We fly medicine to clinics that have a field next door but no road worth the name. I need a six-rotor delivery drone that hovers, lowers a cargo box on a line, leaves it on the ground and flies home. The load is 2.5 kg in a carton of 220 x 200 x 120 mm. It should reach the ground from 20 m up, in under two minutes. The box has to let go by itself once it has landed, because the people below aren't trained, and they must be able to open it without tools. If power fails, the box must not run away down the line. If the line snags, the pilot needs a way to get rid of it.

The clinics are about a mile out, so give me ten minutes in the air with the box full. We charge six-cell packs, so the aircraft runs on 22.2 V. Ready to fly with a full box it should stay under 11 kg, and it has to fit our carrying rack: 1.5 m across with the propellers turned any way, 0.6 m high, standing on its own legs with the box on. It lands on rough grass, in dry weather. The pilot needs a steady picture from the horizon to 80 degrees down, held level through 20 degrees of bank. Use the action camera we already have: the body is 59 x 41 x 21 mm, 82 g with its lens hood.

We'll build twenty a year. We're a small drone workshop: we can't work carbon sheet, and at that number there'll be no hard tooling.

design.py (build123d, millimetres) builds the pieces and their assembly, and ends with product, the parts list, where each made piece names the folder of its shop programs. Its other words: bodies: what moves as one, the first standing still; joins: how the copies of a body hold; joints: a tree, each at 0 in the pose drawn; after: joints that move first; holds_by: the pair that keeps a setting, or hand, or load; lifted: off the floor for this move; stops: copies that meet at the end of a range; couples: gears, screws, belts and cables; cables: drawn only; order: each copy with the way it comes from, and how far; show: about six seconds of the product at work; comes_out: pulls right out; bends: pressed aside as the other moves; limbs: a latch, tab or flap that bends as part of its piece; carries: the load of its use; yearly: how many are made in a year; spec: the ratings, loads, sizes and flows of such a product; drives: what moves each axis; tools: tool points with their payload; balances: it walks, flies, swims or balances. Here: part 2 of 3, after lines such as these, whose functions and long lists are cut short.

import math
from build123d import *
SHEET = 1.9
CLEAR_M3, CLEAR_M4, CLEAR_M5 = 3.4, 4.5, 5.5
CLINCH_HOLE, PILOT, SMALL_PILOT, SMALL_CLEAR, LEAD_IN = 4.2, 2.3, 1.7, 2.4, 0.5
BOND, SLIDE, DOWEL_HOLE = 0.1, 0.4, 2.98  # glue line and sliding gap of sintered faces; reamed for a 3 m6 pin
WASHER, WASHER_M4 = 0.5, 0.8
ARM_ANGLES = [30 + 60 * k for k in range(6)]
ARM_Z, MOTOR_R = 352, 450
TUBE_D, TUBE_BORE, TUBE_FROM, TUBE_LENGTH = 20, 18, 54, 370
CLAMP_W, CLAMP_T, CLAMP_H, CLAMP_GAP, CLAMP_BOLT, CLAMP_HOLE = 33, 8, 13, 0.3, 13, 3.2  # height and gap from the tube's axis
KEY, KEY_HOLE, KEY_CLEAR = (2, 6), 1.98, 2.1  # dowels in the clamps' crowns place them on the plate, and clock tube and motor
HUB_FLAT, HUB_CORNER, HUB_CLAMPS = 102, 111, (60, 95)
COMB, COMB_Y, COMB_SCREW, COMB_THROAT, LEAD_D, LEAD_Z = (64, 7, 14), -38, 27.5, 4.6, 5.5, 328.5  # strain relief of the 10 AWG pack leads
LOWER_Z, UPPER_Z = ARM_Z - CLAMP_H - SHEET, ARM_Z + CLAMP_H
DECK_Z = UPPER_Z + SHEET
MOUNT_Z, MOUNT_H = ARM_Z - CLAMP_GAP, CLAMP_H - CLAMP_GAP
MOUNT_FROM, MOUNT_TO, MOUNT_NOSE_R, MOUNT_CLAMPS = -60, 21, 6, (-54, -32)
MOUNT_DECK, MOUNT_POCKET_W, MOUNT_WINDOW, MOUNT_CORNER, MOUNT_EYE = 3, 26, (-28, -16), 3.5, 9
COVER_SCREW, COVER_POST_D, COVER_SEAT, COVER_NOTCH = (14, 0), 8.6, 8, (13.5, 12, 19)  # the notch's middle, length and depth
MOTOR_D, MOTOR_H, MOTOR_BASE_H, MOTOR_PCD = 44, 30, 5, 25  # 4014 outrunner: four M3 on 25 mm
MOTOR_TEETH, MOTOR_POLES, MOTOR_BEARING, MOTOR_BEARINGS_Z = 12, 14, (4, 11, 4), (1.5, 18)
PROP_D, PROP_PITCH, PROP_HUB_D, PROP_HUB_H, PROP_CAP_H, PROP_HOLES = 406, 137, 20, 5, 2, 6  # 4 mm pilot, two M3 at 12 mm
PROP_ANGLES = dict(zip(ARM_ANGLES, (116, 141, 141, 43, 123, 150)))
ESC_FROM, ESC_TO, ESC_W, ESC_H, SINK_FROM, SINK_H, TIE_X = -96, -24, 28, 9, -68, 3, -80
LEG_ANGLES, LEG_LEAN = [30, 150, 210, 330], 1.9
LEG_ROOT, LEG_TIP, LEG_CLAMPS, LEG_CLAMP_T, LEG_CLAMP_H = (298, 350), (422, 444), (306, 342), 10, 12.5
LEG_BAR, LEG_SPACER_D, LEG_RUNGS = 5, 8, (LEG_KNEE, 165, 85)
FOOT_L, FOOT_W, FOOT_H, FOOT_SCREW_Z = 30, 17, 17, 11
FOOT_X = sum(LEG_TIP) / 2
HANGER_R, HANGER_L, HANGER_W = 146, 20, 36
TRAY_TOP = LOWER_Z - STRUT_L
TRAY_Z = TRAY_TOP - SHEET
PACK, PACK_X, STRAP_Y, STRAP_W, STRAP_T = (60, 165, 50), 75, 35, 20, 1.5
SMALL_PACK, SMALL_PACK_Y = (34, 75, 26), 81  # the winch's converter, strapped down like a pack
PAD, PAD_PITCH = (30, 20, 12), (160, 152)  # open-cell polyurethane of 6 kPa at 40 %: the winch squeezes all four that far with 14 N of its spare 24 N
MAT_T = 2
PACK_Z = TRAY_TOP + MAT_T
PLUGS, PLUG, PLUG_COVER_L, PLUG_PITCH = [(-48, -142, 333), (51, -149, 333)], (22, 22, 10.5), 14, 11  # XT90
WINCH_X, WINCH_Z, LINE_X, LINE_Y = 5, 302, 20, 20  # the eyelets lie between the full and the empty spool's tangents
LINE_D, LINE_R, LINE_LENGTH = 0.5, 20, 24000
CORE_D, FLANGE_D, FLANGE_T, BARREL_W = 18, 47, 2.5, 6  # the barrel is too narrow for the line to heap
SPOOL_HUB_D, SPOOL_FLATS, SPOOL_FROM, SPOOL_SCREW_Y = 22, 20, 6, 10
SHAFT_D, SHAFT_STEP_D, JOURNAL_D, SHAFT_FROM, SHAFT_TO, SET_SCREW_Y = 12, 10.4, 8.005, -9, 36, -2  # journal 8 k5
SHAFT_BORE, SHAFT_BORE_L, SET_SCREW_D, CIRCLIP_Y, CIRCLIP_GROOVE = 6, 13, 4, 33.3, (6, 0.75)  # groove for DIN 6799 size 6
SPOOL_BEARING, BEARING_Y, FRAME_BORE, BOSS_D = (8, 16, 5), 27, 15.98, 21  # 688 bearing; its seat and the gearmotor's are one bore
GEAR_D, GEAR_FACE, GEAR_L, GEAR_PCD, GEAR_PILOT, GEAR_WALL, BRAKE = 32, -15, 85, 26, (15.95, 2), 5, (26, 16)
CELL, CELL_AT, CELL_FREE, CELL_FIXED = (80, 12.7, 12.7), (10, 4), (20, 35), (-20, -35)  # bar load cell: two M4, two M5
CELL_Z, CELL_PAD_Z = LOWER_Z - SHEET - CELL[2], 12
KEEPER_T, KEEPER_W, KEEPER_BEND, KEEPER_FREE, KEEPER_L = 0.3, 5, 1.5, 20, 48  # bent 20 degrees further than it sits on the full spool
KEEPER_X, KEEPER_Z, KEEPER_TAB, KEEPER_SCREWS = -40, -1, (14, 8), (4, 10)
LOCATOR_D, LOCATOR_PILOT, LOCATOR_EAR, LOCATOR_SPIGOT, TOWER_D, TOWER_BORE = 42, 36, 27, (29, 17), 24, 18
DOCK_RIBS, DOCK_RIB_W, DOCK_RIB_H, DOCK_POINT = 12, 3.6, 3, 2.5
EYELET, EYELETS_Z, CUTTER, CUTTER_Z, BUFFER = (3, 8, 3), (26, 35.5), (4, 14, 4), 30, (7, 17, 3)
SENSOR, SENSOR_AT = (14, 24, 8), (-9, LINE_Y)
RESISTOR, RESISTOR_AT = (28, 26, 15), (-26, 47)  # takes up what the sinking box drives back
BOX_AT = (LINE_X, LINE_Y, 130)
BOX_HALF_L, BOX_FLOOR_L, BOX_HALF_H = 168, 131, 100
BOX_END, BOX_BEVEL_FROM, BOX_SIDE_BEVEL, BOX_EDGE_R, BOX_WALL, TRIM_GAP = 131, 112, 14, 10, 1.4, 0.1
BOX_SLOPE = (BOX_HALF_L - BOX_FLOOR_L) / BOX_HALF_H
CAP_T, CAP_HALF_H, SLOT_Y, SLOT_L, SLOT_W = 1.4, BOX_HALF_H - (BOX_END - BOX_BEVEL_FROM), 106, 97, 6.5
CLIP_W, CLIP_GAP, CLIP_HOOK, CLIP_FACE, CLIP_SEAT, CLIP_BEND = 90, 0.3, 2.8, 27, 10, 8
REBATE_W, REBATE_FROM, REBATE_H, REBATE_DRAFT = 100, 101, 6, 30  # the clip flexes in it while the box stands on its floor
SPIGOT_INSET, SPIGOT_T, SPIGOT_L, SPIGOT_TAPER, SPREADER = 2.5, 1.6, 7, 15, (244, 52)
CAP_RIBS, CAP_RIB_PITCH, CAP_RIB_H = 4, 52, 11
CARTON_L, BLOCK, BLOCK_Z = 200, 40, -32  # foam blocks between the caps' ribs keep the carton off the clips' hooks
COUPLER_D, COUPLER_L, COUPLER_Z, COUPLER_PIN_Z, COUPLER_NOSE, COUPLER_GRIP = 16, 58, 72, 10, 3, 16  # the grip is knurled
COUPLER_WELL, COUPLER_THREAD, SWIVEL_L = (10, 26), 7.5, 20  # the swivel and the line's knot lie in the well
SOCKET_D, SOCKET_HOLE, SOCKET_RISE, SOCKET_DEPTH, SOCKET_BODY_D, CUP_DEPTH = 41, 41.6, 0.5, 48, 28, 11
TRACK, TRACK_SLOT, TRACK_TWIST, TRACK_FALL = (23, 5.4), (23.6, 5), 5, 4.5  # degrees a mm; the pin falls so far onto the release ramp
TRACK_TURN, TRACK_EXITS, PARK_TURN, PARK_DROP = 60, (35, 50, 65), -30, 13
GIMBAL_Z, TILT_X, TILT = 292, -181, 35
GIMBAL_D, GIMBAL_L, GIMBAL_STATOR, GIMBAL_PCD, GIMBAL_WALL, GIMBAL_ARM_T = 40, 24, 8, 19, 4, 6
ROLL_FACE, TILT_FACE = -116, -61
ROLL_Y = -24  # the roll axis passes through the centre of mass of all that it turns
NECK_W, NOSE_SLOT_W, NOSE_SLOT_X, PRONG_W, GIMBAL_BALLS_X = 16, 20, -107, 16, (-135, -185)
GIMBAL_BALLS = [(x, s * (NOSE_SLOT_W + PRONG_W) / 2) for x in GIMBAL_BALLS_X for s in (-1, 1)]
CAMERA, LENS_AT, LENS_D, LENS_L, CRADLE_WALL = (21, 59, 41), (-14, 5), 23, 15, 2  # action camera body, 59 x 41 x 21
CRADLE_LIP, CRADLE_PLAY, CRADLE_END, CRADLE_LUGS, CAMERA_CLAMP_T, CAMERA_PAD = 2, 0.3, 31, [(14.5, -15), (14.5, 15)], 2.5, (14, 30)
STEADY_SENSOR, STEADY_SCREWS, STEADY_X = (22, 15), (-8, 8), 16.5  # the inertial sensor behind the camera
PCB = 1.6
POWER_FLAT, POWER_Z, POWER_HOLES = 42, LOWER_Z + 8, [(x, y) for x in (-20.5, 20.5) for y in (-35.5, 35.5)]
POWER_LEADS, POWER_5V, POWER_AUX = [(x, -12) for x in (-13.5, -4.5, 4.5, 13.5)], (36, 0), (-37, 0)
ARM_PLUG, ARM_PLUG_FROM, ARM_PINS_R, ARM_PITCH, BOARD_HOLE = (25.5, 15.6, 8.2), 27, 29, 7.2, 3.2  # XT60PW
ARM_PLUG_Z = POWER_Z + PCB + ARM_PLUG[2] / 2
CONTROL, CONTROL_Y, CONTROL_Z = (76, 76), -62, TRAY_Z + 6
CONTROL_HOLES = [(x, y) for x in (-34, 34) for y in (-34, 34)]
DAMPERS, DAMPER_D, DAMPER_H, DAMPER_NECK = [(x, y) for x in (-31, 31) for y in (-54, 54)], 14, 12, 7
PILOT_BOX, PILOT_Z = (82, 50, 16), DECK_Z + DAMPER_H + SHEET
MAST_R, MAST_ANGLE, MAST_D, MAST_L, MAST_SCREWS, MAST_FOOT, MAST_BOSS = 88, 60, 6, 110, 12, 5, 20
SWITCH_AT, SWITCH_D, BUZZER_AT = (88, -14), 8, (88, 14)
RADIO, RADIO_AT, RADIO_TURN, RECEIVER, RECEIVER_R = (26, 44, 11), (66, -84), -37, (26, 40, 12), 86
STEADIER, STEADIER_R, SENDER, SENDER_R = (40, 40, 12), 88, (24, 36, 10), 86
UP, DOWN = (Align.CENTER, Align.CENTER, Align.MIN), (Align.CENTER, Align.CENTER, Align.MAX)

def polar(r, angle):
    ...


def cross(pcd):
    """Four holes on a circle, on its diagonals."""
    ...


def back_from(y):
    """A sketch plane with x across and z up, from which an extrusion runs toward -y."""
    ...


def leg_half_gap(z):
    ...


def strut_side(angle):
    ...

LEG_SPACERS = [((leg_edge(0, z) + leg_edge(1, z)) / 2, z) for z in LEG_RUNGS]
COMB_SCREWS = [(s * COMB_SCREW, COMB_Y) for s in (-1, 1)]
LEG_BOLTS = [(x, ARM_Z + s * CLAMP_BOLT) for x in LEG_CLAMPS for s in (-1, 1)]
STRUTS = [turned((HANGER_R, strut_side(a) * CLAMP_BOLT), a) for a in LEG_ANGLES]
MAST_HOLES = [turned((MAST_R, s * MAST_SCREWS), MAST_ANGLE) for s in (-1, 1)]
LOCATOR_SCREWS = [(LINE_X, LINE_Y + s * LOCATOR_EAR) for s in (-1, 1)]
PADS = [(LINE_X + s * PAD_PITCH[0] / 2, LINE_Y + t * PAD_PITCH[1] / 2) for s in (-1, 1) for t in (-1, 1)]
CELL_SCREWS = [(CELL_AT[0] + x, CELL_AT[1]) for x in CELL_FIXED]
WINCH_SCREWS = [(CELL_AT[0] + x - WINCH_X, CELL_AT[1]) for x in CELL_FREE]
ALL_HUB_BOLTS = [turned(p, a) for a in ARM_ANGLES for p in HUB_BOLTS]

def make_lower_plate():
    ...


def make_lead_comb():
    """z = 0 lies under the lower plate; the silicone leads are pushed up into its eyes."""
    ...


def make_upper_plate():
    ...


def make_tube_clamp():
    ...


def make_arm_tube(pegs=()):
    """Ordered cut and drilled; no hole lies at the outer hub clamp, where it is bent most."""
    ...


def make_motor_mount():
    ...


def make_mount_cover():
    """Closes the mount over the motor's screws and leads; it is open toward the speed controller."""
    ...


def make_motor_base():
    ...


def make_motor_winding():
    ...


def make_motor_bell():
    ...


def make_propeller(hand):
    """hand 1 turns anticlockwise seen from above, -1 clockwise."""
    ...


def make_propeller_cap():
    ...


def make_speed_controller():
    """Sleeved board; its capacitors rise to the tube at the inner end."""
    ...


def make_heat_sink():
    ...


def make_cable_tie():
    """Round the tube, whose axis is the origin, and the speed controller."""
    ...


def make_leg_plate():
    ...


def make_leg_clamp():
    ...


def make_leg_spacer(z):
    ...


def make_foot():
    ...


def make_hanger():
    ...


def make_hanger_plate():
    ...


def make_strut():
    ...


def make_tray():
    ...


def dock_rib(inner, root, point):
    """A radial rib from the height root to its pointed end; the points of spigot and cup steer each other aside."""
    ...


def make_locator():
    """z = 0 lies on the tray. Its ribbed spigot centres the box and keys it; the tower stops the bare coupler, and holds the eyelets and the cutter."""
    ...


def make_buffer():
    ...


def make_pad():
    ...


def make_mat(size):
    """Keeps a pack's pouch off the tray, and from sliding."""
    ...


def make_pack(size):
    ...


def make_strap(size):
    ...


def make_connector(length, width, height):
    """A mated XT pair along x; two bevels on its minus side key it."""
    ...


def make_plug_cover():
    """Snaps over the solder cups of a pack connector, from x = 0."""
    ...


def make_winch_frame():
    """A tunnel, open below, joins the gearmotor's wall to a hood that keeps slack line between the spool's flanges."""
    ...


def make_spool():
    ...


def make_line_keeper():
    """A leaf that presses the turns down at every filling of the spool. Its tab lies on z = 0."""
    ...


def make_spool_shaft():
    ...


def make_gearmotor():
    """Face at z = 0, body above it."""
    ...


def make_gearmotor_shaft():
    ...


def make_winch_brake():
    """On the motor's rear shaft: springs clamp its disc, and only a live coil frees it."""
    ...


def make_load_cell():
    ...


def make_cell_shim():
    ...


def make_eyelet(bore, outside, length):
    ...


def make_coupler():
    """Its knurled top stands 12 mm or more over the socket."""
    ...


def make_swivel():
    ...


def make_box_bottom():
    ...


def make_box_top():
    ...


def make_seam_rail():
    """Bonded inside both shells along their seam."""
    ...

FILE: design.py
def make_end_cap():
    half = BOX_HALF_L - BOX_SIDE_BEVEL
    short, seat = half - BOX_SLOPE * CAP_HALF_H, CAP_HALF_H - CLIP_SEAT
    with BuildSketch() as outline:
        Polygon((half, 0), (short, CAP_HALF_H), (-short, CAP_HALF_H), (-half, 0), (-short, -CAP_HALF_H), (short, -CAP_HALF_H), align=None)
        fillet([v for v in outline.vertices() if abs(v.Y) > 1], BOX_EDGE_R)
    with BuildPart() as cap:
        with BuildSketch(back_from(BOX_END + CAP_T)):
            add(outline.sketch)
        extrude(amount=CAP_T)
        with BuildSketch(back_from(BOX_END)):  # a tapered spigot leads it in and locates it
            offset(outline.sketch, -SPIGOT_INSET)
        extrude(amount=SPIGOT_L, taper=SPIGOT_TAPER)
        with BuildSketch(back_from(BOX_END)):
            offset(outline.sketch, -SPIGOT_INSET - SPIGOT_T)
        field = extrude(amount=CAP_RIB_H, taper=SPIGOT_TAPER, mode=Mode.SUBTRACT)
        with BuildSketch(back_from(BOX_END)):  # ribs keep it flat and bear a hand's push
            Rectangle(2 * half, SPIGOT_T)
            with GridLocations(CAP_RIB_PITCH, 0, CAP_RIBS, 1):
                Rectangle(SPIGOT_T, 2 * CAP_HALF_H)
        add(extrude(amount=CAP_RIB_H, mode=Mode.PRIVATE) & field)
        with BuildSketch(back_from(BOX_END)), Locations((0, seat), (0, -seat)):  # backing of the clips' seats
            Rectangle(CLIP_W + 8, 2 * (CLIP_SEAT - SPIGOT_INSET - 1))
        extrude(amount=2)
        with BuildSketch(back_from(BOX_END + CAP_T)), Locations((0, CAP_HALF_H), (0, -CAP_HALF_H)):
            Rectangle(CLIP_W + 2 * SLIDE, 2 * (CLIP_SEAT + SLIDE))
        extrude(amount=CAP_T, mode=Mode.SUBTRACT)
    return cap.part


def make_carton_block():
    """Stands on the cap's wall, z = 0, and reaches the carton's end."""
    with BuildPart() as block:
        with BuildSketch():
            RectangleRounded(BLOCK, BLOCK, 5)
        extrude(amount=BOX_END - CARTON_L / 2)
    return block.part


def make_cap_clip():
    """As it lies under the box. The hook's face is square to the line from the clip's root, so a push on the cap doesn't lift it."""
    edge, floor, face, gap = SLOT_Y + SLOT_W / 2, REBATE_H - BOX_HALF_H - CLIP_GAP, BOX_END + CAP_T, CLIP_GAP * math.tan(math.radians(22.5))
    knee, crest = BOX_BEVEL_FROM + REBATE_H, edge + 0.1 - CLIP_HOOK * math.tan(math.radians(CLIP_FACE))
    with BuildPart() as clip:
        with BuildSketch(Plane.YZ):
            Polygon((BOX_END, CLIP_SEAT - CAP_HALF_H), (BOX_END, -CAP_HALF_H - CLIP_GAP - gap), (knee + gap, floor), (edge + 0.1, floor),
                    (crest, floor + CLIP_HOOK), (crest - 0.8, floor + CLIP_HOOK), (edge - 5, floor - CAP_T), (knee + 0.7, floor - CAP_T),
                    (face, -CAP_HALF_H - 1), (face, CLIP_SEAT - CAP_HALF_H), align=None)
        extrude(amount=CLIP_W / 2, both=True)
    return clip.part


def pin_track(start, end):
    """The room that the coupler's pin sweeps between two places, each a turn toward release and a drop below the locked position."""
    (first, high), (last, low) = start, end
    foot = (0, 0, COUPLER_Z + COUPLER_PIN_Z - low)
    with BuildSketch(Plane(foot)) as slot:
        Rectangle(*TRACK, rotation=-last)
    return Solid.extrude_linear_with_rotation(slot.sketch.face(), foot, (0, 0, low - high), last - first)


def make_socket():
    """Its spreader bears under the box's top, and its ribbed cup takes the dock's spigot.

    By hand, the coupler is pushed down the exit slots and turned over a ridge until its pin drops into the parking seat, where slack line leaves it.
    The winch draws the pin up into the apex. When the box lands, the pin falls on the ridge's other side, slides under the exit slots, and lifts out."""
    under, top, pin = BOX_HALF_H - BOX_WALL, BOX_HALF_H + SOCKET_RISE, COUPLER_Z + COUPLER_PIN_Z
    bore, body, rim, cup = COUPLER_D / 2 + 0.3, SOCKET_BODY_D / 2, SOCKET_D / 2, LOCATOR_PILOT / 2
    floor, cup_floor, rib = BOX_HALF_H - SOCKET_DEPTH, top - CUP_DEPTH, SPREADER[0] / 2 - 1
    roof, ramp = (lambda turn: (turn, abs(turn) / TRACK_TWIST)), (lambda turn: (turn, TRACK_FALL + turn / TRACK_TWIST))
    low = pin - ramp(TRACK_EXITS[-1])[1] - 3.5
    with BuildPart() as socket:
        with BuildSketch(Plane.XY.offset(under)):
            RectangleRounded(*SPREADER, 8)
        extrude(amount=-1.6)
        for y in (-9, 9):
            with BuildSketch(back_from(y)):
                Polygon((-rib, under), (-rib, under - 6), (0, under - 20), (rib, under - 6), (rib, under), align=None)
            extrude(amount=0.9, both=True)
        with BuildSketch(Plane.XZ):
            Polygon((0, floor - 1.5), (bore + 2, floor - 1.5), (body, low), (body, cup_floor - 5), (rim, cup_floor - 1.5), (rim, top - LEAD_IN), (rim - LEAD_IN, top), (0, top), align=None)
        revolve(axis=Axis.Z)
        with Locations((0, 0, top)):
            CounterSinkHole(cup, cup + 1, CUP_DEPTH, 90)
        with PolarLocations(0, DOCK_RIBS, 180 / DOCK_RIBS):
            add(dock_rib(cup - DOCK_RIB_H, cup_floor, top - 1))
        with BuildSketch(Plane.XZ):  # a lead-in on the ribs
            Polygon((cup, top - 1), (cup - 4, top - 1), (cup - 4, top - 3), align=None)
        revolve(axis=Axis.Z, mode=Mode.SUBTRACT)
        with Locations((0, 0, cup_floor)):
            CounterSinkHole(bore, bore + 1, cup_floor - floor, 90)
        for start, end in ((roof(0), roof(TRACK_EXITS[0] + 5)), (roof(0), roof(PARK_TURN)), (ramp(-11), ramp(TRACK_EXITS[-1] + 7.5))):
            add(pin_track(start, end), mode=Mode.SUBTRACT)
        with BuildSketch(Plane.YZ), Locations((0, pin)):  # the apex
            Polygon((-2.8, 0), (2.8, 0), (1, 1.5), (-1, 1.5), align=None)
        extrude(amount=TRACK_SLOT[0] / 2, both=True, mode=Mode.SUBTRACT)
        for turn, deep, high in [(PARK_TURN, PARK_DROP, roof(PARK_TURN)[1] - 0.2), *[(*ramp(turn), pin - cup_floor) for turn in TRACK_EXITS]]:
            with BuildSketch(Plane.XY.offset(pin - deep)):
                Rectangle(*TRACK_SLOT, rotation=-turn)
            extrude(amount=deep - high, mode=Mode.SUBTRACT)
    return socket.part


# ================================================================ gimbal
def make_gimbal_bracket():
    """About the roll axis, z = 0 on it. Its neck rises between the lower plate's prongs, and its head stands on their dampers."""
    seat, back, front = LOWER_Z + SHEET + DAMPER_H - GIMBAL_Z, ROLL_FACE + GIMBAL_WALL, GIMBAL_BALLS_X[1]
    with BuildPart() as bracket:
        with BuildSketch(Plane.YZ.offset(ROLL_FACE)):
            Circle(GIMBAL_D / 2)
            Rectangle(NECK_W, seat, align=(Align.CENTER, Align.MIN))
            with Locations(*cross(GIMBAL_PCD)):
                Circle(CLEAR_M3 / 2, mode=Mode.SUBTRACT)
        extrude(amount=GIMBAL_WALL)
        with BuildSketch(Plane.XY.offset(seat)):
            with Locations(((back + front) / 2, 0)):
                Rectangle(back - front, NECK_W)
            with Locations(*[(x, 0) for x in GIMBAL_BALLS_X]):
                SlotCenterToCenter(NOSE_SLOT_W + PRONG_W, DAMPER_D, rotation=90)
            with Locations(*GIMBAL_BALLS):
                Circle(DAMPER_NECK / 2, mode=Mode.SUBTRACT)
            for x, length in ((ROLL_FACE - 5, 9), (sum(GIMBAL_BALLS_X) / 2, 32)):  # ways for the leads
                with Locations((x, 0)):
                    RectangleRounded(length, NECK_W - 6, 3, mode=Mode.SUBTRACT)
        extrude(amount=SHEET)
        for y in (NECK_W / 2, 2 - NECK_W / 2):
            with BuildSketch(back_from(y)):
                Polygon((ROLL_FACE, 12), (back, 12), (back + 5, 24), (back, 40), (back, seat), (front, seat), (front, seat - 3), (GIMBAL_BALLS_X[0], seat - 9), (ROLL_FACE, GIMBAL_D / 2 + 2), align=None)
            extrude(amount=2)
    return bracket.part


def make_gimbal_arm():
    front = ROLL_FACE - GIMBAL_L
    with BuildPart() as arm:
        with BuildSketch() as plan:
            Polygon((front, ROLL_Y), (front - GIMBAL_ARM_T, ROLL_Y), (front - GIMBAL_ARM_T, TILT_FACE), (TILT_X, TILT_FACE), (TILT_X, TILT_FACE - GIMBAL_ARM_T), (front, TILT_FACE - GIMBAL_ARM_T), align=None)
            fillet(plan.vertices().sort_by_distance((front - GIMBAL_ARM_T, TILT_FACE, 0))[0], 5)
            fillet(plan.vertices().sort_by_distance((front, TILT_FACE - GIMBAL_ARM_T, 0))[0], 4)
        extrude(amount=11, both=True)
        with BuildSketch(Plane.YZ.offset(front)), Locations((ROLL_Y, 0)):
            Circle(15)
        extrude(amount=-GIMBAL_ARM_T)
        with BuildSketch(back_from(TILT_FACE)), Locations((TILT_X, 0)):
            Circle(GIMBAL_D / 2)
        extrude(amount=GIMBAL_ARM_T)
        with Locations(Pos(front, ROLL_Y, 0) * Rot(0, 90, 0), Pos(TILT_X, TILT_FACE, 0) * Rot(-90, 0, 0)), Locations(*cross(GIMBAL_PCD)):
            Hole(CLEAR_M3 / 2, GIMBAL_ARM_T)
    return arm.part


def cradle_section(lugs):
    deep, _, high = CAMERA
    with BuildSketch() as section:
        with Locations((-CRADLE_PLAY / 2, 0)):
            RectangleRounded(deep + CRADLE_PLAY + 2 * CRADLE_WALL, high + 2 * (CRADLE_PLAY + CRADLE_WALL), 2)
        if lugs:
            with Locations(*CRADLE_LUGS):
                Circle(3.5)
    return section.sketch


def make_cradle():
    """A channel about the camera's middle. The camera slides in from its far end, behind two lips."""
    deep, wide, high = CAMERA
    face = TILT_FACE + GIMBAL_L
    with BuildPart() as cradle:
        for lugs, length in ((False, CRADLE_END - face), (True, 10)):
            with BuildSketch(back_from(CRADLE_END)):
                add(cradle_section(lugs))
            extrude(amount=length)
        with BuildSketch(back_from(-wide / 2 - 1)):
            Circle(GIMBAL_D / 2)
        extrude(amount=-wide / 2 - 1 - face)
        with BuildSketch(back_from(CRADLE_END)), Locations((deep / 2, 0)):
            Rectangle(deep + CRADLE_PLAY, high + 2 * CRADLE_PLAY, align=(Align.MAX, Align.CENTER))
            Rectangle(2 * deep, high - 2 * CRADLE_LIP, align=(Align.MAX, Align.CENTER))
        extrude(amount=CRADLE_END + wide / 2, mode=Mode.SUBTRACT)
        with BuildSketch(Plane.YZ.offset(deep / 2)), Locations((-15, 0), (15, 0)):
            RectangleRounded(18, 20, 4)
        extrude(amount=CRADLE_WALL, mode=Mode.SUBTRACT)
        with Locations(*[Pos(STEADY_X, 0, z) * Rot(0, 90, 0) for z in STEADY_SCREWS]):
            Cylinder(2.75, STEADY_X - deep / 2, align=DOWN)
            Cylinder(SMALL_PILOT / 2, STEADY_X - deep / 2, align=DOWN, mode=Mode.SUBTRACT)
        with Locations(Pos(0, face + GIMBAL_WALL, 0) * Rot(-90, 0, 0)), Locations(*cross(GIMBAL_PCD)):
            Cylinder(CLEAR_M3 / 2, GIMBAL_WALL, align=DOWN, mode=Mode.SUBTRACT)
            Cylinder(3.1, CRADLE_END - face, align=UP, mode=Mode.SUBTRACT)
        with Locations(*[Pos(x, CRADLE_END, z) * Rot(-90, 0, 0) for x, z in CRADLE_LUGS]):
            Hole(PILOT / 2, 10)
    return cradle.part


def make_camera_clamp():
    """Shuts the cradle's end, and presses a foam pad onto the camera."""
    with BuildPart() as clamp:
        with BuildSketch():
            add(cradle_section(True))
            with Locations(*CRADLE_LUGS):
                Circle(CLEAR_M3 / 2, mode=Mode.SUBTRACT)
        extrude(amount=CAMERA_CLAMP_T)
    return clamp.part


def make_camera_pad():
    with BuildPart() as pad:
        with BuildSketch():
            RectangleRounded(*CAMERA_PAD, 2)
        extrude(amount=MAT_T)
    return pad.part


def make_gimbal_sensor():
    with BuildPart() as sensor:
        with BuildSketch():
            RectangleRounded(*STEADY_SENSOR, 2)
            with Locations(*[(x, 0) for x in STEADY_SCREWS]):
                Circle(SMALL_CLEAR / 2, mode=Mode.SUBTRACT)
        extrude(amount=PCB)
        with Locations((0, 3, PCB)):
            Box(4, 4, 1, align=UP)
        with Locations((0, -4, PCB)):
            Box(7, 4, 3, align=UP)
    return sensor.part


def make_gimbal_stator():
    with BuildPart() as stator:
        Cylinder(GIMBAL_D / 2, GIMBAL_STATOR, align=UP)
        Cylinder(GIMBAL_D / 2 - 3, GIMBAL_L - 6.1, align=UP)
        with Locations(*cross(GIMBAL_PCD)):
            Cylinder(3 / 2, 5, align=UP, mode=Mode.SUBTRACT)
    return stator.part


def make_gimbal_rotor():
    r = GIMBAL_D / 2
    with BuildPart() as rotor:
        with BuildSketch(Plane.XZ):
            Polygon((0, GIMBAL_L - 6), (r - 2.9, GIMBAL_L - 6), (r - 2.9, GIMBAL_STATOR + 0.5), (r, GIMBAL_STATOR + 0.5), (r, GIMBAL_L - 1), (r - 1, GIMBAL_L), (0, GIMBAL_L), align=None)
        revolve(axis=Axis.Z)
        with Locations((0, 0, GIMBAL_L)), Locations(*cross(GIMBAL_PCD)):
            Hole(3 / 2, 5)
    return rotor.part


def make_camera():
    with BuildPart() as camera:
        Box(*CAMERA)
        fillet(camera.edges().filter_by(Axis.X), 3)
        with BuildSketch(Plane.YZ.offset(-CAMERA[0] / 2)), Locations((17, -9)):
            Circle(5.5)
        extrude(amount=-1.2)
        with BuildSketch(Plane.YZ.offset(-CAMERA[0] / 2)), Locations((17, 9)):
            RectangleRounded(14, 15, 1.5)
        extrude(amount=0.5, mode=Mode.SUBTRACT)
        with BuildSketch(Plane.YZ.offset(-CAMERA[0] / 2)), Locations(LENS_AT):
            Circle(LENS_D / 2)
        extrude(amount=-LENS_L)
    return camera.part


def make_lens():
    """The hood with its glass, pushed onto the lens barrel."""
    with BuildPart() as lens:
        with BuildSketch(Plane.YZ.offset(5 - LENS_L)):
            RectangleRounded(31, 29, 5)
        extrude(amount=-10)
        with BuildSketch(Plane.YZ.offset(5 - LENS_L)):
            Circle(LENS_D / 2)
        extrude(amount=-5, mode=Mode.SUBTRACT)
        with BuildSketch(Plane.YZ.offset(-5 - LENS_L)):
            RectangleRounded(26, 24, 3)
        extrude(amount=1, mode=Mode.SUBTRACT)
    return lens.part


# ================================================================ boards and avionics
def make_power_board():
    with BuildPart() as board:
        with BuildSketch() as outline:
            RegularPolygon(POWER_FLAT, 6, major_radius=False)
            fillet(outline.vertices(), 4)
            with Locations(*POWER_HOLES):
                Circle(BOARD_HOLE / 2, mode=Mode.SUBTRACT)
            with Locations(*POWER_LEADS):
                Circle(4.4 / 2, mode=Mode.SUBTRACT)
            with PolarLocations(ARM_PINS_R, 6, ARM_ANGLES[0]), Locations((0, -ARM_PITCH / 2), (0, ARM_PITCH / 2)):
                Circle(2.7 / 2, mode=Mode.SUBTRACT)
        extrude(amount=PCB)
    return board.part


def make_winch_board():
    with BuildPart() as board:
        with BuildSketch():
            RectangleRounded(*CONTROL, 3)
            with Locations(*CONTROL_HOLES):
                Circle(BOARD_HOLE / 2, mode=Mode.SUBTRACT)
        extrude(amount=PCB)
    return board.part


def make_damped_plate():
    with BuildPart() as plate:
        with BuildSketch() as outline:
            Rectangle(PILOT_BOX[0] + 2, PILOT_BOX[1] + 2)
            with Locations((DAMPERS[0][0], 0), (DAMPERS[-1][0], 0)):
                Rectangle(DAMPER_D, 2 * DAMPERS[-1][1] + DAMPER_D)
            fillet(outline.vertices(), 1.5)
            RectangleRounded(PILOT_BOX[0] - 20, PILOT_BOX[1] - 16, 6, mode=Mode.SUBTRACT)
            with Locations(*DAMPERS):
                Circle(DAMPER_NECK / 2, mode=Mode.SUBTRACT)
        extrude(amount=SHEET)
    return plate.part


def make_damper():
    """A hollow ball about its middle, with a neck and a lip at each end that are pulled through the plates."""
    h, neck, lip = DAMPER_H / 2, DAMPER_NECK / 2, DAMPER_H / 2 + SHEET
    end = [(neck + 1.2, h), (neck, h), (neck, lip), (neck + 0.8, lip), (neck, lip + 1.5), (2.2, lip + 1.5), (2.2, h - 1.2), (neck + 0.7, h - 1.2)]
    with BuildPart() as ball:
        with BuildSketch(Plane.XZ):
            with BuildLine():
                for s in (-1, 1):
                    Polyline(*[(r, s * z) for r, z in end])
                for (r, z), belly in ((end[0], DAMPER_D / 2), (end[-1], DAMPER_D / 2 - 1)):
                    ThreePointArc((r, -z), (belly, 0), (r, z))
            make_face()
        revolve(axis=Axis.Z)
    return ball.part


def make_mast_socket():
    with BuildPart() as socket:
        with BuildSketch():
            SlotCenterToCenter(2 * MAST_SCREWS, 12, rotation=90)
        extrude(amount=MAST_FOOT)
        Cylinder(MAST_D / 2 + 2.5, MAST_BOSS, align=UP)
        with Locations((0, 0, MAST_BOSS)):
            CounterSinkHole(MAST_D / 2 + BOND, MAST_D / 2 + BOND + LEAD_IN, MAST_BOSS - MAST_FOOT, 90)
        with Locations((0, -MAST_SCREWS), (0, MAST_SCREWS)):
            Hole(CLEAR_M3 / 2)
    return socket.part


def make_case(size):
    with BuildPart() as case:
        with BuildSketch():
            RectangleRounded(*size[:2], 3)
        extrude(amount=size[2])
        chamfer(case.edges().group_by(Axis.Z)[-1], 1)
    return case.part


def make_radio(size, root, tip):
    with BuildPart() as radio:
        add(make_case(size))
        with Locations(root):
            Sphere(4)
        with Locations(Plane(root, z_dir=Vector(tip) - Vector(root))):
            Cone(3, 1.5, math.dist(root, tip), align=UP)
    return radio.part


def make_puck(d, h):
    with BuildPart() as puck:
        Cylinder(d / 2, h, align=UP)
        fillet(puck.edges().sort_by(Axis.Z)[-1], h / 3)
    return puck.part


# ================================================================ standard parts
def make_ring(bore, outside, length):
    with BuildPart() as ring:
        Cylinder(outside / 2, length, align=UP)
        Hole(bore / 2)
    return ring.part


def make_pin(d, length):
    with BuildPart() as pin:
        Cylinder(d / 2, length, align=UP)
        chamfer(pin.edges().filter_by(GeomType.CIRCLE), d / 10)
    return pin.part


def make_screw(d, length, head_d, head_h, edge):
    with BuildPart() as screw:
        Cylinder(head_d / 2, head_h, align=UP)
        chamfer(screw.edges().sort_by(Axis.Z)[-1], edge)
        Cylinder(d / 2, length, align=DOWN)
        with BuildSketch(Plane.XY.offset(head_h)):
            RegularPolygon(0.35 * d, 6, major_radius=False)
        extrude(amount=-0.55 * head_h, mode=Mode.SUBTRACT)
    return screw.part


def make_cap_screw(d, length):
    return make_screw(d, length, 1.5 * d + 1, d, d / 10)


def make_button_screw(d, length):
    return make_screw(d, length, 1.9 * d, 0.55 * d, 0.4 * d)


def make_tapping_screw(d, length):
    return make_screw(d, length, 1.9 * d, 0.83 * d, 0.33 * d)


def make_set_screw(d, length):
    with BuildPart() as screw:
        Cylinder(d / 2, length, align=DOWN)
    return screw.part


def make_lock_nut():
    with BuildPart() as nut:
        with BuildSketch():
            RegularPolygon(5.5 / 2, 6, major_radius=False)
        extrude(amount=2.4)
        Cylinder(2.6, 4, align=UP)
        Hole(3 / 2)
    return nut.part


def make_clinch_nut():
    with BuildPart() as nut:
        Cylinder(6.3 / 2, 1.5, align=UP)
        Cylinder(CLINCH_HOLE / 2, 0.9, align=DOWN)
        Hole(3 / 2)
    return nut.part


def make_e_clip():
    with BuildPart() as clip:
        add(make_ring(CIRCLIP_GROOVE[0], 12, 0.7))
        with Locations((5, 0, 0)):
            Box(10, 5.3, 2, mode=Mode.SUBTRACT)
    return clip.part


def make_push_switch():
    r = (SWITCH_D - BOND) / 2
    with BuildPart() as switch:
        with BuildSketch(Plane.XZ):
            Polygon((0, -18), (r - 1, -18), (r, -5), (r, 0), (5.5, 0), (5.5, 1.8), (3, 1.8), (3, 5), (0, 5), align=None)
        revolve(axis=Axis.Z)
    return switch.part


# ================================================================ places
FLIP = Rot(180, 0, 0)
TO_PLUS_Y, TO_MINUS_Y, TO_PLUS_X, TO_MINUS_X = Rot(-90, 0, 0), Rot(90, 0, 0), Rot(0, 90, 0), Rot(0, -90, 0)  # where a piece's z points
ASTRIDE = Location(Plane((0, 0, 0), x_dir=(0, 1, 0), z_dir=(1, 0, 0)))  # a clamp half on top of a tube along x
ARMS = [Rot(0, 0, a) for a in ARM_ANGLES]
MOUNTS = [arm * Pos(MOTOR_R, 0, MOUNT_Z) for arm in ARMS]
ROTORS = [Pos(*polar(MOTOR_R, a), MOUNT_Z) * Rot(0, 0, PROP_ANGLES[a]) for a in ARM_ANGLES]
LEGS = [Rot(0, 0, a) for a in LEG_ANGLES]
LEG_SIDES = [Pos(0, -LEG_CLAMP_H, ARM_Z) * Rot(90 + LEG_LEAN, 0, 0) * Pos(0, -ARM_Z, 0), Pos(0, LEG_CLAMP_H, ARM_Z) * Rot(90 - LEG_LEAN, 0, 0) * Pos(0, -ARM_Z, -SHEET)]
HANGER_NUTS = [leg * Pos(HANGER_R, -strut_side(a) * CLAMP_BOLT, LOWER_Z) * FLIP for leg, a in zip(LEGS, LEG_ANGLES)]
HUB_KEYS = list(zip(HUB_CLAMPS, (ARM_Z - TUBE_BORE / 2, ARM_Z - TUBE_D / 2 - BOND)))  # the inner dowel enters the tube's wall, the outer stops under it
WINCH, DOCK, BOX, GIMBAL = Pos(WINCH_X, 0, WINCH_Z), Pos(LINE_X, LINE_Y, TRAY_TOP), Pos(*BOX_AT), Pos(0, 0, GIMBAL_Z)
BOX_ENDS = [BOX, BOX * Rot(0, 0, 180)]
GEARMOTOR = WINCH * Pos(0, GEAR_FACE, 0) * TO_MINUS_Y
KEEPER = WINCH * Location(Plane((KEEPER_X - KEEPER_T, LINE_Y, KEEPER_Z), x_dir=(0, 0, 1), z_dir=(1, 0, 0)))
BEARING = WINCH * Pos(0, BEARING_Y, 0) * TO_PLUS_Y
CRADLE = GIMBAL * Pos(TILT_X, 0, 0) * Rot(0, -TILT, 0)
CAMERA_END, STEADY = CRADLE * Pos(0, CRADLE_END + CAMERA_CLAMP_T, 0) * TO_MINUS_Y, CRADLE * Pos(STEADY_X, 0, 0) * TO_PLUS_X
ROLL_MOTOR, TILT_MOTOR = GIMBAL * Pos(ROLL_FACE, ROLL_Y, 0) * TO_MINUS_X, GIMBAL * Pos(TILT_X, TILT_FACE, 0) * TO_PLUS_Y
GIMBAL_ROTORS = [ROLL_MOTOR, CRADLE * Pos(0, TILT_FACE, 0) * TO_PLUS_Y]
MAST = Rot(0, 0, MAST_ANGLE) * Pos(MAST_R, 0, DECK_Z)
MAST_TOP = MAST_L + 2 * MAST_FOOT
SMALL_PACK_PLACE = Pos(0, SMALL_PACK_Y, PACK_Z) * Rot(0, 0, 90)


def on_deck(angle, r):
    return Rot(0, 0, angle) * Pos(r, 0, DECK_Z)


def in_leg(x, z):
    return Pos(x, 0, z)


def through_leg(x, z, side):
    """The seat of a bolt's head (-1) or its nut (1) on a leg plate."""
    return Pos(x, side * (leg_half_gap(z) + SHEET + 0.03), z) * (TO_PLUS_Y if side > 0 else TO_MINUS_Y)


if __name__ == "__main__":
    clamp, tube, leg_tube, mount, mount_cover = make_tube_clamp(), make_arm_tube(), make_arm_tube(LEG_CLAMPS), make_motor_mount(), make_mount_cover()
    motor_base, winding, bell, motor_bearing = make_motor_base(), make_motor_winding(), make_motor_bell(), make_ring(*MOTOR_BEARING)
    left_prop, right_prop, prop_cap = make_propeller(1), make_propeller(-1), make_propeller_cap()
    controller, sink, tie = make_speed_controller(), make_heat_sink(), make_cable_tie()
    leg_plate, leg_clamp, foot = make_leg_plate(), make_leg_clamp(), make_foot()
    knee_spacer, middle_spacer, low_spacer = (make_leg_spacer(z) for z in LEG_RUNGS)
    hanger, hanger_plate, strut, pad = make_hanger(), make_hanger_plate(), make_strut(), make_pad()
    mat, pack, strap = make_mat(PACK), make_pack(PACK), make_strap(PACK)
    rail, end_cap, cap_clip, damper, mast_socket = make_seam_rail(), make_end_cap(), make_cap_clip(), make_damper(), make_mast_socket()
    carton_block = make_carton_block()
    gimbal_stator, gimbal_rotor, eyelet = make_gimbal_stator(), make_gimbal_rotor(), make_eyelet(*EYELET)
    arm_plug, pack_plug, plug_cover = make_connector(*ARM_PLUG), make_connector(*PLUG), make_plug_cover()
    cap_40, cap_35, cap_32, cap_30, cap_22, cap_20, cap_18 = (make_cap_screw(3, length) for length in (40, 35, 32, 30, 22, 20, 18))
    cap_m4, washer, washer_m4 = make_cap_screw(4, 20), make_ring(3.2, 7, WASHER), make_ring(4.3, 9, WASHER_M4)
    button_6, button_8, button_10, button_12, button_m5 = *(make_button_screw(3, length) for length in (6, 8, 10, 12)), make_button_screw(5, 12)
    tapper, long_tapper, small_tapper = make_tapping_screw(2.9, 9.5), make_tapping_screw(2.9, 16), make_tapping_screw(2.2, 6.5)
    nut, clinch, dowel = make_lock_nut(), make_clinch_nut(), make_pin(*KEY)
    tall_standoff, standoff = make_ring(3, CLINCH_HOLE, 8), make_ring(3, CLINCH_HOLE, 6)

    assembly = Compound(children=[
        Pos(0, 0, LOWER_Z) * make_lower_plate(),  # Lower plate-1
        Pos(0, 0, UPPER_Z) * make_upper_plate(),  # Upper plate-1
        *[arm * Pos(r, 0, ARM_Z) * side * ASTRIDE * clamp for side in (FLIP, Pos()) for arm in ARMS for r in HUB_CLAMPS],  # Tube clamp
        *[place * Pos(x, 0, CLAMP_GAP) * ASTRIDE * clamp for place in MOUNTS for x in MOUNT_CLAMPS],  # Tube clamp
        *[arm * Pos(r, 0, z - KEY[1]) * dowel for arm in ARMS for r, z in HUB_KEYS],  # Clamp dowel
        *[place * Pos(MOUNT_CLAMPS[0], 0, CLAMP_GAP + TUBE_BORE / 2) * dowel for place in MOUNTS],  # Clamp dowel
        *[Pos(*p, DECK_Z) * cap_32 for p in ALL_HUB_BOLTS],  # Hub bolt
        *[Pos(*p, LOWER_Z) * FLIP * clinch for p in ALL_HUB_BOLTS],  # Clinch nut
        *[Pos(*p, UPPER_Z) * FLIP * clinch for p in MAST_HOLES],  # Clinch nut
        *[arm * Pos(TUBE_FROM, 0, ARM_Z) * tube for arm, a in zip(ARMS, ARM_ANGLES) if a not in LEG_ANGLES],  # Arm tube
        *[leg * Pos(TUBE_FROM, 0, ARM_Z) * leg_tube for leg in LEGS],  # Leg arm tube
        *[place * mount for place in MOUNTS],  # Motor mount
        *[place * Pos(x, s * CLAMP_BOLT, CLAMP_H + CLAMP_GAP) * cap_20 for place in MOUNTS for x in MOUNT_CLAMPS for s in (-1, 1)],  # Mount screw
        *[place * motor_base for place in MOUNTS],  # Motor base
        *[place * winding for place in MOUNTS],  # Motor winding
        *[place * Pos(0, 0, z) * motor_bearing for place in MOUNTS for z in MOTOR_BEARINGS_Z],  # Motor bearing
        *[place * bell for place in ROTORS],  # Motor bell
        *[place * Pos(*p, -MOUNT_DECK) * FLIP * button_8 for place in MOUNTS for p in cross(MOTOR_PCD)],  # Motor screw
        *[place * Pos(0, 0, MOTOR_H) * left_prop for place in ROTORS[0::2]],  # Propeller CCW
        *[place * Pos(0, 0, MOTOR_H) * right_prop for place in ROTORS[1::2]],  # Propeller CW

        *[place * Pos(0, 0, MOTOR_H + PROP_HUB_H) * prop_cap for place in ROTORS],  # Propeller cap
        *[place * Pos(s * PROP_HOLES, 0, MOTOR_H + PROP_HUB_H + PROP_CAP_H) * button_12 for place in ROTORS for s in (-1, 1)],  # Propeller screw
        *[place * Pos(0, 0, -MOUNT_H) * controller for place in MOUNTS],  # Speed controller
        *[place * Pos(0, 0, -MOUNT_H - ESC_H) * sink for place in MOUNTS],  # Controller heat sink
        *[place * Pos(TIE_X, 0, CLAMP_GAP) * tie for place in MOUNTS],  # Cable tie
        *[place * mount_cover for place in MOUNTS],  # Mount cover
        *[place * Pos(*COVER_SCREW, -COVER_SEAT) * FLIP * button_8 for place in MOUNTS],  # Cover screw
        *[leg * side * leg_plate for leg in LEGS[0::2] for side in LEG_SIDES],  # Light leg plate
        *[leg * side * leg_plate for leg in LEGS[1::2] for side in LEG_SIDES],  # Dark leg plate
        *[leg * Pos(x, 0, ARM_Z) * Rot(0, 0, turn) * TO_MINUS_X * leg_clamp for leg in LEGS for turn in (180, 0) for x in LEG_CLAMPS],  # Leg clamp
        *[leg * through_leg(*p, -1) * cap_35 for leg in LEGS for p in LEG_BOLTS],  # Leg bolt
        *[leg * in_leg(*LEG_SPACERS[0]) * knee_spacer for leg in LEGS],  # Knee spacer
        *[leg * in_leg(*LEG_SPACERS[1]) * middle_spacer for leg in LEGS],  # Middle spacer
        *[leg * in_leg(*LEG_SPACERS[2]) * low_spacer for leg in LEGS],  # Low spacer
        *[leg * through_leg(*LEG_SPACERS[0], -1) * cap_30 for leg in LEGS],  # Knee bolt
        *[leg * through_leg(*LEG_SPACERS[1], -1) * cap_22 for leg in LEGS],  # Middle bolt
        *[leg * through_leg(*LEG_SPACERS[2], -1) * cap_18 for leg in LEGS],  # Low bolt
        *[leg * through_leg(*p, 1) * nut for leg in LEGS for p in LEG_BOLTS + LEG_SPACERS],  # Lock nut
        *[leg * Pos(FOOT_X, 0, 0) * foot for leg in LEGS],  # Foot
        *[leg * Pos(FOOT_X, -FOOT_W / 2, FOOT_SCREW_Z) * TO_MINUS_Y * long_tapper for leg in LEGS],  # Foot screw
        *[leg * Pos(HANGER_R, 0, ARM_Z) * side * ASTRIDE * hanger for side in (FLIP, Pos()) for leg in LEGS],  # Hanger
        *[leg * Pos(HANGER_R, 0, z) * hanger_plate for z in (LOWER_Z, UPPER_Z) for leg in LEGS],  # Hanger plate
        *[leg * Pos(HANGER_R, s * CLAMP_BOLT, DECK_Z) * cap_40 for leg in LEGS for s in (-1, 1)],  # Hanger bolt
        *[place * nut for place in HANGER_NUTS],  # Lock nut
        *[Pos(*p, TRAY_TOP) * strut for p in STRUTS],  # Strut
        Pos(0, 0, TRAY_Z) * make_tray(),  # Tray-1
        *[Pos(*p, TRAY_Z) * FLIP * button_8 for p in STRUTS],  # Tray screw
        DOCK * make_locator(),  # Locator-1
        *[DOCK * Pos(0, 0, z) * eyelet for z in EYELETS_Z],  # Line guide
        DOCK * Pos(0, 0, CUTTER_Z) * make_eyelet(*CUTTER),  # Line cutter-1
        DOCK * Pos(0, 0, EYELETS_Z[0] - BUFFER[2]) * make_buffer(),  # Buffer-1
        *[Pos(*p, TRAY_Z) * FLIP * tapper for p in LOCATOR_SCREWS],  # Locator screw
        *[Pos(*p, TRAY_Z - PAD[2]) * pad for p in PADS],  # Pad
        Pos(*SENSOR_AT, TRAY_TOP) * make_case(SENSOR),  # Limit sensor-1
        Pos(*RESISTOR_AT, TRAY_TOP) * make_case(RESISTOR),  # Braking resistor-1
        *[Pos(s * PACK_X, 0, TRAY_TOP) * mat for s in (-1, 1)],  # Long mat
        SMALL_PACK_PLACE * Pos(0, 0, -MAT_T) * make_mat(SMALL_PACK),  # Short mat-1
        *[Pos(s * PACK_X, 0, PACK_Z) * pack for s in (-1, 1)],  # Flight pack
        *[Pos(s * PACK_X, t * STRAP_Y, PACK_Z) * strap for s in (-1, 1) for t in (-1, 1)],  # Pack strap
        SMALL_PACK_PLACE * make_pack(SMALL_PACK),  # Winch converter-1
        SMALL_PACK_PLACE * make_strap(SMALL_PACK),  # Short strap-1
        *[Pos(*p) * Rot(-90, 0, 0) * pack_plug for p in PLUGS],  # Pack connector
        *[Pos(*p) * Rot(90, turn, 0) * Pos(PLUG[0] / 2, 0, 0) * plug_cover for p in PLUGS for turn in (0, 180)],  # Plug cover
        Pos(0, COMB_Y, LOWER_Z) * make_lead_comb(),  # Lead comb-1
        *[Pos(*p, LOWER_Z + SHEET) * tapper for p in COMB_SCREWS],  # Comb screw
        Pos(0, 0, POWER_Z) * make_power_board(),  # Power board-1
        *[Pos(*p, LOWER_Z) * tall_standoff for p in POWER_HOLES],  # Tall standoff
        *[arm * Pos(ARM_PLUG_FROM + ARM_PLUG[0] / 2, 0, ARM_PLUG_Z) * arm_plug for arm in ARMS],  # Arm connector
        Pos(0, CONTROL_Y, CONTROL_Z) * make_winch_board(),  # Winch board-1
        *[Pos(x, y + CONTROL_Y, TRAY_Z) * standoff for x, y in CONTROL_HOLES],  # Standoff
        *[Pos(*p, POWER_Z + PCB) * button_6 for p in POWER_HOLES],  # Board screw
        *[Pos(x, y + CONTROL_Y, CONTROL_Z + PCB) * button_6 for x, y in CONTROL_HOLES],  # Board screw
        WINCH * make_winch_frame(),  # Winch frame-1
        Pos(*CELL_AT, CELL_Z) * make_load_cell(),  # Load cell-1
        Pos(*CELL_AT, LOWER_Z - SHEET) * make_cell_shim(),  # Cell shim-1
        *[Pos(*p, LOWER_Z + SHEET) * button_m5 for p in CELL_SCREWS],  # Cell screw
        *[WINCH * Pos(*p, CELL_PAD_Z) * FLIP * washer_m4 for p in WINCH_SCREWS],  # Winch washer
        *[WINCH * Pos(*p, CELL_PAD_Z - WASHER_M4) * FLIP * cap_m4 for p in WINCH_SCREWS],  # Winch screw
        BEARING * make_ring(11, *SPOOL_BEARING[1:]),  # Bearing outer ring-1
        BEARING * make_ring(SPOOL_BEARING[0], 10.6, SPOOL_BEARING[2]),  # Bearing inner ring-1
        WINCH * make_spool(),  # Spool-1
        WINCH * Pos(0, LINE_Y - BARREL_W / 2, 0) * TO_PLUS_Y * make_ring(CORE_D, 2 * LINE_R - LINE_D, BARREL_W),  # Line-1
        WINCH * make_spool_shaft(),  # Spool shaft-1
        WINCH * Pos(0, SPOOL_SCREW_Y, -SPOOL_FLATS / 2) * FLIP * cap_20,  # Spool screw-1
        BEARING * Pos(0, 0, SPOOL_BEARING[2]) * make_ring(8.1, 10, 1),  # Bearing spacer-1
        WINCH * Pos(0, CIRCLIP_Y, 0) * TO_PLUS_Y * make_e_clip(),  # Shaft clip-1
        WINCH * Pos(0, SET_SCREW_Y, -6.5) * FLIP * make_set_screw(SET_SCREW_D, 4),  # Shaft set screw-1
        GEARMOTOR * make_gearmotor(),  # Gearmotor-1
        GEARMOTOR * make_gearmotor_shaft(),  # Gearmotor shaft-1
        GEARMOTOR * Pos(0, 0, GEAR_L) * make_winch_brake(),  # Winch brake-1
        *[GEARMOTOR * Pos(*p, -GEAR_WALL) * FLIP * washer for p in cross(GEAR_PCD)],  # Washer
        *[GEARMOTOR * Pos(*p, -GEAR_WALL - WASHER) * FLIP * button_10 for p in cross(GEAR_PCD)],  # Gearmotor screw
        KEEPER * make_line_keeper(),  # Line keeper-1
        *[KEEPER * Pos(x, 0, 0) * FLIP * small_tapper for x in KEEPER_SCREWS],  # Keeper screw
        BOX * Pos(0, 0, COUPLER_Z) * make_coupler(),  # Coupler-1
        BOX * Pos(-11, 0, COUPLER_Z + COUPLER_PIN_Z) * TO_PLUS_X * make_pin(3, 22),  # Coupler pin-1
        BOX * Pos(0, 0, COUPLER_Z + COUPLER_L - COUPLER_WELL[1]) * make_swivel(),  # Swivel-1
        BOX * make_box_bottom(),  # Box bottom-1
        BOX * FLIP * make_box_top(),  # Box top-1
        BOX * make_socket(),  # Socket-1
        *[end * rail for end in BOX_ENDS],  # Seam rail
        *[end * end_cap for end in BOX_ENDS],  # End cap
        *[end * Pos(s * CAP_RIB_PITCH, BOX_END, BLOCK_Z) * TO_MINUS_Y * carton_block for end in BOX_ENDS for s in (-1, 1)],  # Carton block
        *[end * Rot(0, turn, 0) * cap_clip for end in BOX_ENDS for turn in (0, 180)],  # Cap clip
        GIMBAL * Pos(0, ROLL_Y, 0) * make_gimbal_bracket(),  # Gimbal bracket-1
        *[Pos(x, y + ROLL_Y, LOWER_Z + SHEET + DAMPER_H / 2) * damper for x, y in GIMBAL_BALLS],  # Gimbal damper
        *[place * gimbal_stator for place in (ROLL_MOTOR, TILT_MOTOR)],  # Gimbal stator
        *[place * gimbal_rotor for place in GIMBAL_ROTORS],  # Gimbal rotor
        *[ROLL_MOTOR * Pos(*p, -GIMBAL_WALL) * FLIP * button_8 for p in cross(GIMBAL_PCD)],  # Stator screw
        *[ROLL_MOTOR * Pos(*p, GIMBAL_L + GIMBAL_ARM_T) * button_10 for p in cross(GIMBAL_PCD)],  # Gimbal arm screw
        *[TILT_MOTOR * Pos(*p, -GIMBAL_ARM_T) * FLIP * button_10 for p in cross(GIMBAL_PCD)],  # Gimbal arm screw
        *[GIMBAL_ROTORS[1] * Pos(*p, GIMBAL_L + GIMBAL_WALL) * button_8 for p in cross(GIMBAL_PCD)],  # Rotor screw
        GIMBAL * make_gimbal_arm(),  # Gimbal arm-1
        CRADLE * make_cradle(),  # Cradle-1
        CRADLE * make_camera(),  # Camera-1
        CRADLE * Pos(-CAMERA[0] / 2, *LENS_AT) * make_lens(),  # Camera lens-1
        CAMERA_END * make_camera_clamp(),  # Camera clamp-1
        CAMERA_END * Pos(0, 0, CAMERA_CLAMP_T) * make_camera_pad(),  # Camera pad-1
        *[CAMERA_END * Pos(*p) * FLIP * tapper for p in CRADLE_LUGS],  # Camera screw
        STEADY * make_gimbal_sensor(),  # Gimbal sensor-1
        *[STEADY * Pos(x, 0, PCB) * small_tapper for x in STEADY_SCREWS],  # Sensor screw
        *[Pos(*p, DECK_Z + DAMPER_H / 2) * damper for p in DAMPERS],  # Damper
        Pos(0, 0, PILOT_Z - SHEET) * make_damped_plate(),  # Damped plate-1
        Pos(0, 0, PILOT_Z) * make_case(PILOT_BOX),  # Flight controller-1
        *[MAST * end * mast_socket for end in (Pos(), Pos(0, 0, MAST_TOP) * FLIP)],  # Mast socket
        *[Pos(*p, DECK_Z + MAST_FOOT) * button_10 for p in MAST_HOLES],  # Mast screw
        MAST * Pos(0, 0, MAST_FOOT) * make_ring(MAST_D - 2, MAST_D, MAST_L),  # Mast-1
        MAST * Pos(0, 0, MAST_TOP) * make_puck(54, 14),  # Satellite receiver-1
        Pos(*RADIO_AT, DECK_Z) * Rot(0, 0, RADIO_TURN) * make_radio(RADIO, (7, -23, 6), (-5, -77, 70)),  # Telemetry radio-1
        on_deck(240, RECEIVER_R) * make_case(RECEIVER),  # Control receiver-1
        on_deck(180, STEADIER_R) * make_case(STEADIER),  # Gimbal controller-1
        on_deck(120, SENDER_R) * make_radio(SENDER, (13, 0, 6), (13, 0, 60)),  # Video transmitter-1
        Pos(*SWITCH_AT, DECK_Z) * make_push_switch(),  # Arming switch-1
        Pos(*BUZZER_AT, DECK_Z) * make_puck(22, 8),  # Buzzer-1
    ])


# ================================================================ product
def made(folder, material, finish, **more):
    return {"folder": folder, "material": material, "finish": finish, **more}


def bought(name, finish, material, grams, **more):
    return {"bought": name, "finish": finish, "material": material, "grams": grams, **more}


def tapped(d, pitch, places, start, end):
    return [{"male": False, "d": d, "pitch": pitch, "from": [*p, start], "to": [*p, end]} for p in places]


def copies(piece, first, last=None):
    return [f"{piece}-{k}" for k in range(first, (last or first) + 1)]


def share(piece, each, k, after=0):
    """The copies that belong to the k-th arm, leg or end, counted from 0."""
    return copies(piece, after + each * k + 1, after + each * (k + 1))


ALU, NYLON = "aluminium 6061-T6", "PA12"
CARBON, ANODISED, BLACK, WHITE, DARK_STEEL = "#17181a paint", "black anodised", "#141416 plastic", "#f2f0e8 plastic", "blackened steel"
MOTOR = "brushless outrunner motor 4014, 400 rpm/V, 22.2 V 600 W"
ESC = "brushless speed controller 40 A, 6S, with heat sink"
GEARMOTOR_NAME = "planetary gearmotor 32 mm, 19:1, 12 V 40 W, with magnetic encoder and spring-applied power-off brake, 0.1 N m, 12 V 2.5 W"
PACK_PLUG = "XT90-S anti-spark connector, 90 A, plug and socket with covers"
GIMBAL_MOTOR, CAMERA_NAME = "brushless gimbal motor 3506, 12 V 5 W", "action camera 59 x 41 x 21 with lens hood"

pieces = {
    "Lower plate": made("lower_plate", ALU, ANODISED),
    "Upper plate": made("upper_plate", ALU, ANODISED),
    "Tube clamp": made("tube_clamp", ALU, ANODISED),
    "Motor mount": made("motor_mount", ALU, ANODISED),
    "Mount cover": made("mount_cover", NYLON, BLACK),
    "Light leg plate": made("leg_plate", ALU, "#eceae4 paint"),
    "Dark leg plate": made("leg_plate", ALU, "#45494e paint"),
    "Leg clamp": made("leg_clamp", NYLON, BLACK),
    "Knee spacer": made("knee_spacer", NYLON, BLACK),
    "Middle spacer": made("middle_spacer", NYLON, BLACK),
    "Low spacer": made("low_spacer", NYLON, "#5a1a1c plastic"),
    "Lead comb": made("lead_comb", NYLON, BLACK),
    "Foot": made("foot", NYLON, BLACK),
    "Hanger": made("hanger", NYLON, "#b3202a plastic"),
    "Hanger plate": made("hanger_plate", ALU, ANODISED),
    "Strut": made("strut", ALU, ANODISED),
    "Tray": made("tray", ALU, ANODISED),
    "Locator": made("locator", NYLON, BLACK),
    "Buffer": made("buffer", "foam", "black foam"),
    "Pad": made("pad", "foam", "black foam"),
    "Long mat": made("long_mat", "foam", "black foam"),
    "Short mat": made("short_mat", "foam", "black foam"),
    "Power board": made("power_board", "FR4", "green"),
    "Winch board": made("winch_board", "FR4", "green"),
    "Winch frame": made("winch_frame", NYLON, "#3c3f44 plastic"),
    "Cell shim": made("cell_shim", ALU, "aluminium"),
    "Spool": made("spool", NYLON, WHITE),
    "Spool shaft": made("spool_shaft", "stainless steel 303", "stainless steel"),
    "Line keeper": made("line_keeper", "stainless spring steel 301", "stainless steel", flexible=True),
    "Coupler": made("coupler", "stainless steel 303", "stainless steel"),
    "Box bottom": made("box_bottom", "ASA", WHITE),
    "Box top": made("box_top", "ASA", WHITE),
    "Socket": made("socket", NYLON, WHITE),
    "Seam rail": made("seam_rail", NYLON, WHITE),
    "End cap": made("end_cap", NYLON, WHITE),
    "Cap clip": made("cap_clip", NYLON, WHITE),
    "Carton block": made("carton_block", "foam", "black foam"),
    "Gimbal bracket": made("gimbal_bracket", NYLON, BLACK),
    "Gimbal arm": made("gimbal_arm", NYLON, BLACK),
    "Cradle": made("cradle", NYLON, BLACK),
    "Camera clamp": made("camera_clamp", NYLON, BLACK),
    "Camera pad": made("camera_pad", "foam", "black foam"),
    "Damped plate": made("damped_plate", ALU, ANODISED),
    "Mast socket": made("mast_socket", NYLON, BLACK),
    "Arm tube": bought("carbon fibre tube 20 x 18 x 370, with two holes", CARBON, "carbon fibre", 34),
    "Leg arm tube": bought("carbon fibre tube 20 x 18 x 370, with six holes", CARBON, "carbon fibre", 34),
    "Mast": bought("carbon fibre tube 6 x 4 x 110", CARBON, "carbon fibre", 3),
    "Motor base": bought(MOTOR, CARBON, "aluminium", 20, threads=tapped(3, 0.5, cross(MOTOR_PCD), 0, MOTOR_BASE_H)),
    "Motor winding": bought(MOTOR, "copper", "copper", 70),
    "Motor bearing": bought(MOTOR, "steel", "steel", 2),
    "Motor bell": bought(MOTOR, "#26272b paint", "steel", 56, threads=tapped(3, 0.5, [(-PROP_HOLES, 0), (PROP_HOLES, 0)], MOTOR_H, MOTOR_H - 5.5)),
    "Propeller CCW": bought("carbon propeller 16 x 5.4, anticlockwise", CARBON, "carbon fibre", 25),
    "Propeller CW": bought("carbon propeller 16 x 5.4, clockwise", CARBON, "carbon fibre", 25),
    "Propeller cap": bought("propeller cover plate 20 mm, two holes at 12 mm", CARBON, "aluminium", 1.5),
    "Speed controller": bought(ESC, BLACK, "plastic", 26),
    "Controller heat sink": bought(ESC, "#d2b078 paint", "aluminium", 7),
    "Cable tie": bought("cable tie 3.6 x 150", BLACK, "PA6", 0.5, flexible=True),
    "Limit sensor": bought("optical proximity switch 5 V", BLACK, "plastic", 4),
    "Flight pack": bought("lithium polymer battery 6S 22.2 V 8 Ah 25C with 80 A fuse, balance lead and thermistor", "#1d1f24 plastic", "plastic", 1000),
    "Winch converter": bought("converter from 6S to 12 V, 10 A, in a case 75 x 34 x 26", "#1d1f24 plastic", "plastic", 90),
    "Braking resistor": bought("aluminium-cased resistor 6.8 ohm, 25 W, with heat-conducting tape", "aluminium", "aluminium", 18),
    "Pack strap": bought("hook-and-loop battery strap 20 x 300", "black fabric", "fabric", 5, flexible=True),
    "Short strap": bought("hook-and-loop battery strap 20 x 200", "black fabric", "fabric", 3, flexible=True),
    "Pack connector": bought(PACK_PLUG, "#e8c170 plastic", "PA6", 14),
    "Plug cover": bought(PACK_PLUG, BLACK, "PA6", 1),
    "Arm connector": bought("XT60PW connector, 30 A, board socket and plug", "#e8b830 plastic", "PA6", 7),
    "Load cell": bought("bar load cell 20 kg, 80 x 12.7 x 12.7", "aluminium", "aluminium", 28,
                        threads=tapped(4, 0.7, [(x, 0) for x in CELL_FREE], 0, CELL[2]) + tapped(5, 0.8, [(x, 0) for x in CELL_FIXED], CELL[2], 0)),
    "Line": bought("braided polyethylene line 0.5 mm x 25 m, 445 N", "#d8d4c0 plastic", "HDPE", 5),
    "Bearing spacer": bought("bearing spacer 8 x 10 x 1", "steel", "steel", 0.2),
    "Gearmotor": bought(GEARMOTOR_NAME, DARK_STEEL, "steel", 225, threads=tapped(3, 0.5, cross(GEAR_PCD), 0, 6)),
    "Gearmotor shaft": bought(GEARMOTOR_NAME, "steel", "steel", 5),
    "Winch brake": bought(GEARMOTOR_NAME, "steel", "steel", 35),
    "Line guide": bought("ceramic eyelet 8 x 3 x 3", WHITE, "ceramic", 0.5),
    "Line cutter": bought("hot-wire line cutter in a ceramic ring, 12 V 2 A, pulsed", WHITE, "ceramic", 2),
    "Swivel": bought("ball-bearing line swivel with M4 stud, 600 N", "stainless steel", "stainless steel", 3, threads=[{"male": True, "d": 4, "pitch": 0.7, "from": [0, 0, 0], "to": [0, 0, -6]}]),
    "Gimbal stator": bought(GIMBAL_MOTOR, CARBON, "aluminium", 36, threads=tapped(3, 0.5, cross(GIMBAL_PCD), 0, 5)),
    "Gimbal rotor": bought(GIMBAL_MOTOR, CARBON, "aluminium", 26, threads=tapped(3, 0.5, cross(GIMBAL_PCD), GIMBAL_L, GIMBAL_L - 5)),
    "Camera": bought(CAMERA_NAME, "#d6d3ca plastic", "plastic", 72),
    "Camera lens": bought(CAMERA_NAME, "#39454f plastic", "plastic", 10),
    "Gimbal sensor": bought("inertial sensor board 22 x 15 for a gimbal controller, 3.3 V 0.02 W", "green", "FR4", 2),
    "Damper": bought("hollow damper ball 14 x 12, 7 mm necks, 0.5 N/mm", "black rubber", "silicone", 1),
    "Gimbal damper": bought("hollow damper ball 14 x 12, 7 mm necks, 1.2 N/mm", "black rubber", "silicone", 1),
    "Flight controller": bought("flight controller with inertial sensors and barometer, 5 V 2 W", BLACK, "plastic", 38),
    "Satellite receiver": bought("GPS receiver with compass, 5 V 0.3 W", BLACK, "plastic", 30),
    "Telemetry radio": bought("telemetry radio 915 MHz with whip antenna, 5 V 0.5 W", BLACK, "plastic", 22),
    "Control receiver": bought("radio control receiver 2.4 GHz, 5 V 0.5 W", BLACK, "plastic", 15),
    "Gimbal controller": bought("two-axis gimbal controller, 6S input, 1 W", BLACK, "plastic", 20),
    "Video transmitter": bought("video transmitter 5.8 GHz with antenna, 6S input, 2 W", BLACK, "aluminium", 20),
    "Buzzer": bought("piezo buzzer 5 V 0.1 W", BLACK, "plastic", 3),
    "Arming switch": bought("latching arm and stop switch 8 mm, 5 V", "#b3202a plastic", "plastic", 2),
    "Clinch nut": {"bought": "CLINCH M3"},
    "Tall standoff": {"bought": "STANDOFF M3x8"},
    "Standoff": {"bought": "STANDOFF M3x6"},
    "Bearing outer ring": {"bought": "BEARING 688"},
    "Bearing inner ring": {"bought": "BEARING 688"},
    "Shaft clip": {"bought": "DIN6799 6"},
    "Clamp dowel": {"bought": "ISO2338 2x6"},
    "Coupler pin": {"bought": "ISO2338 3x22"},
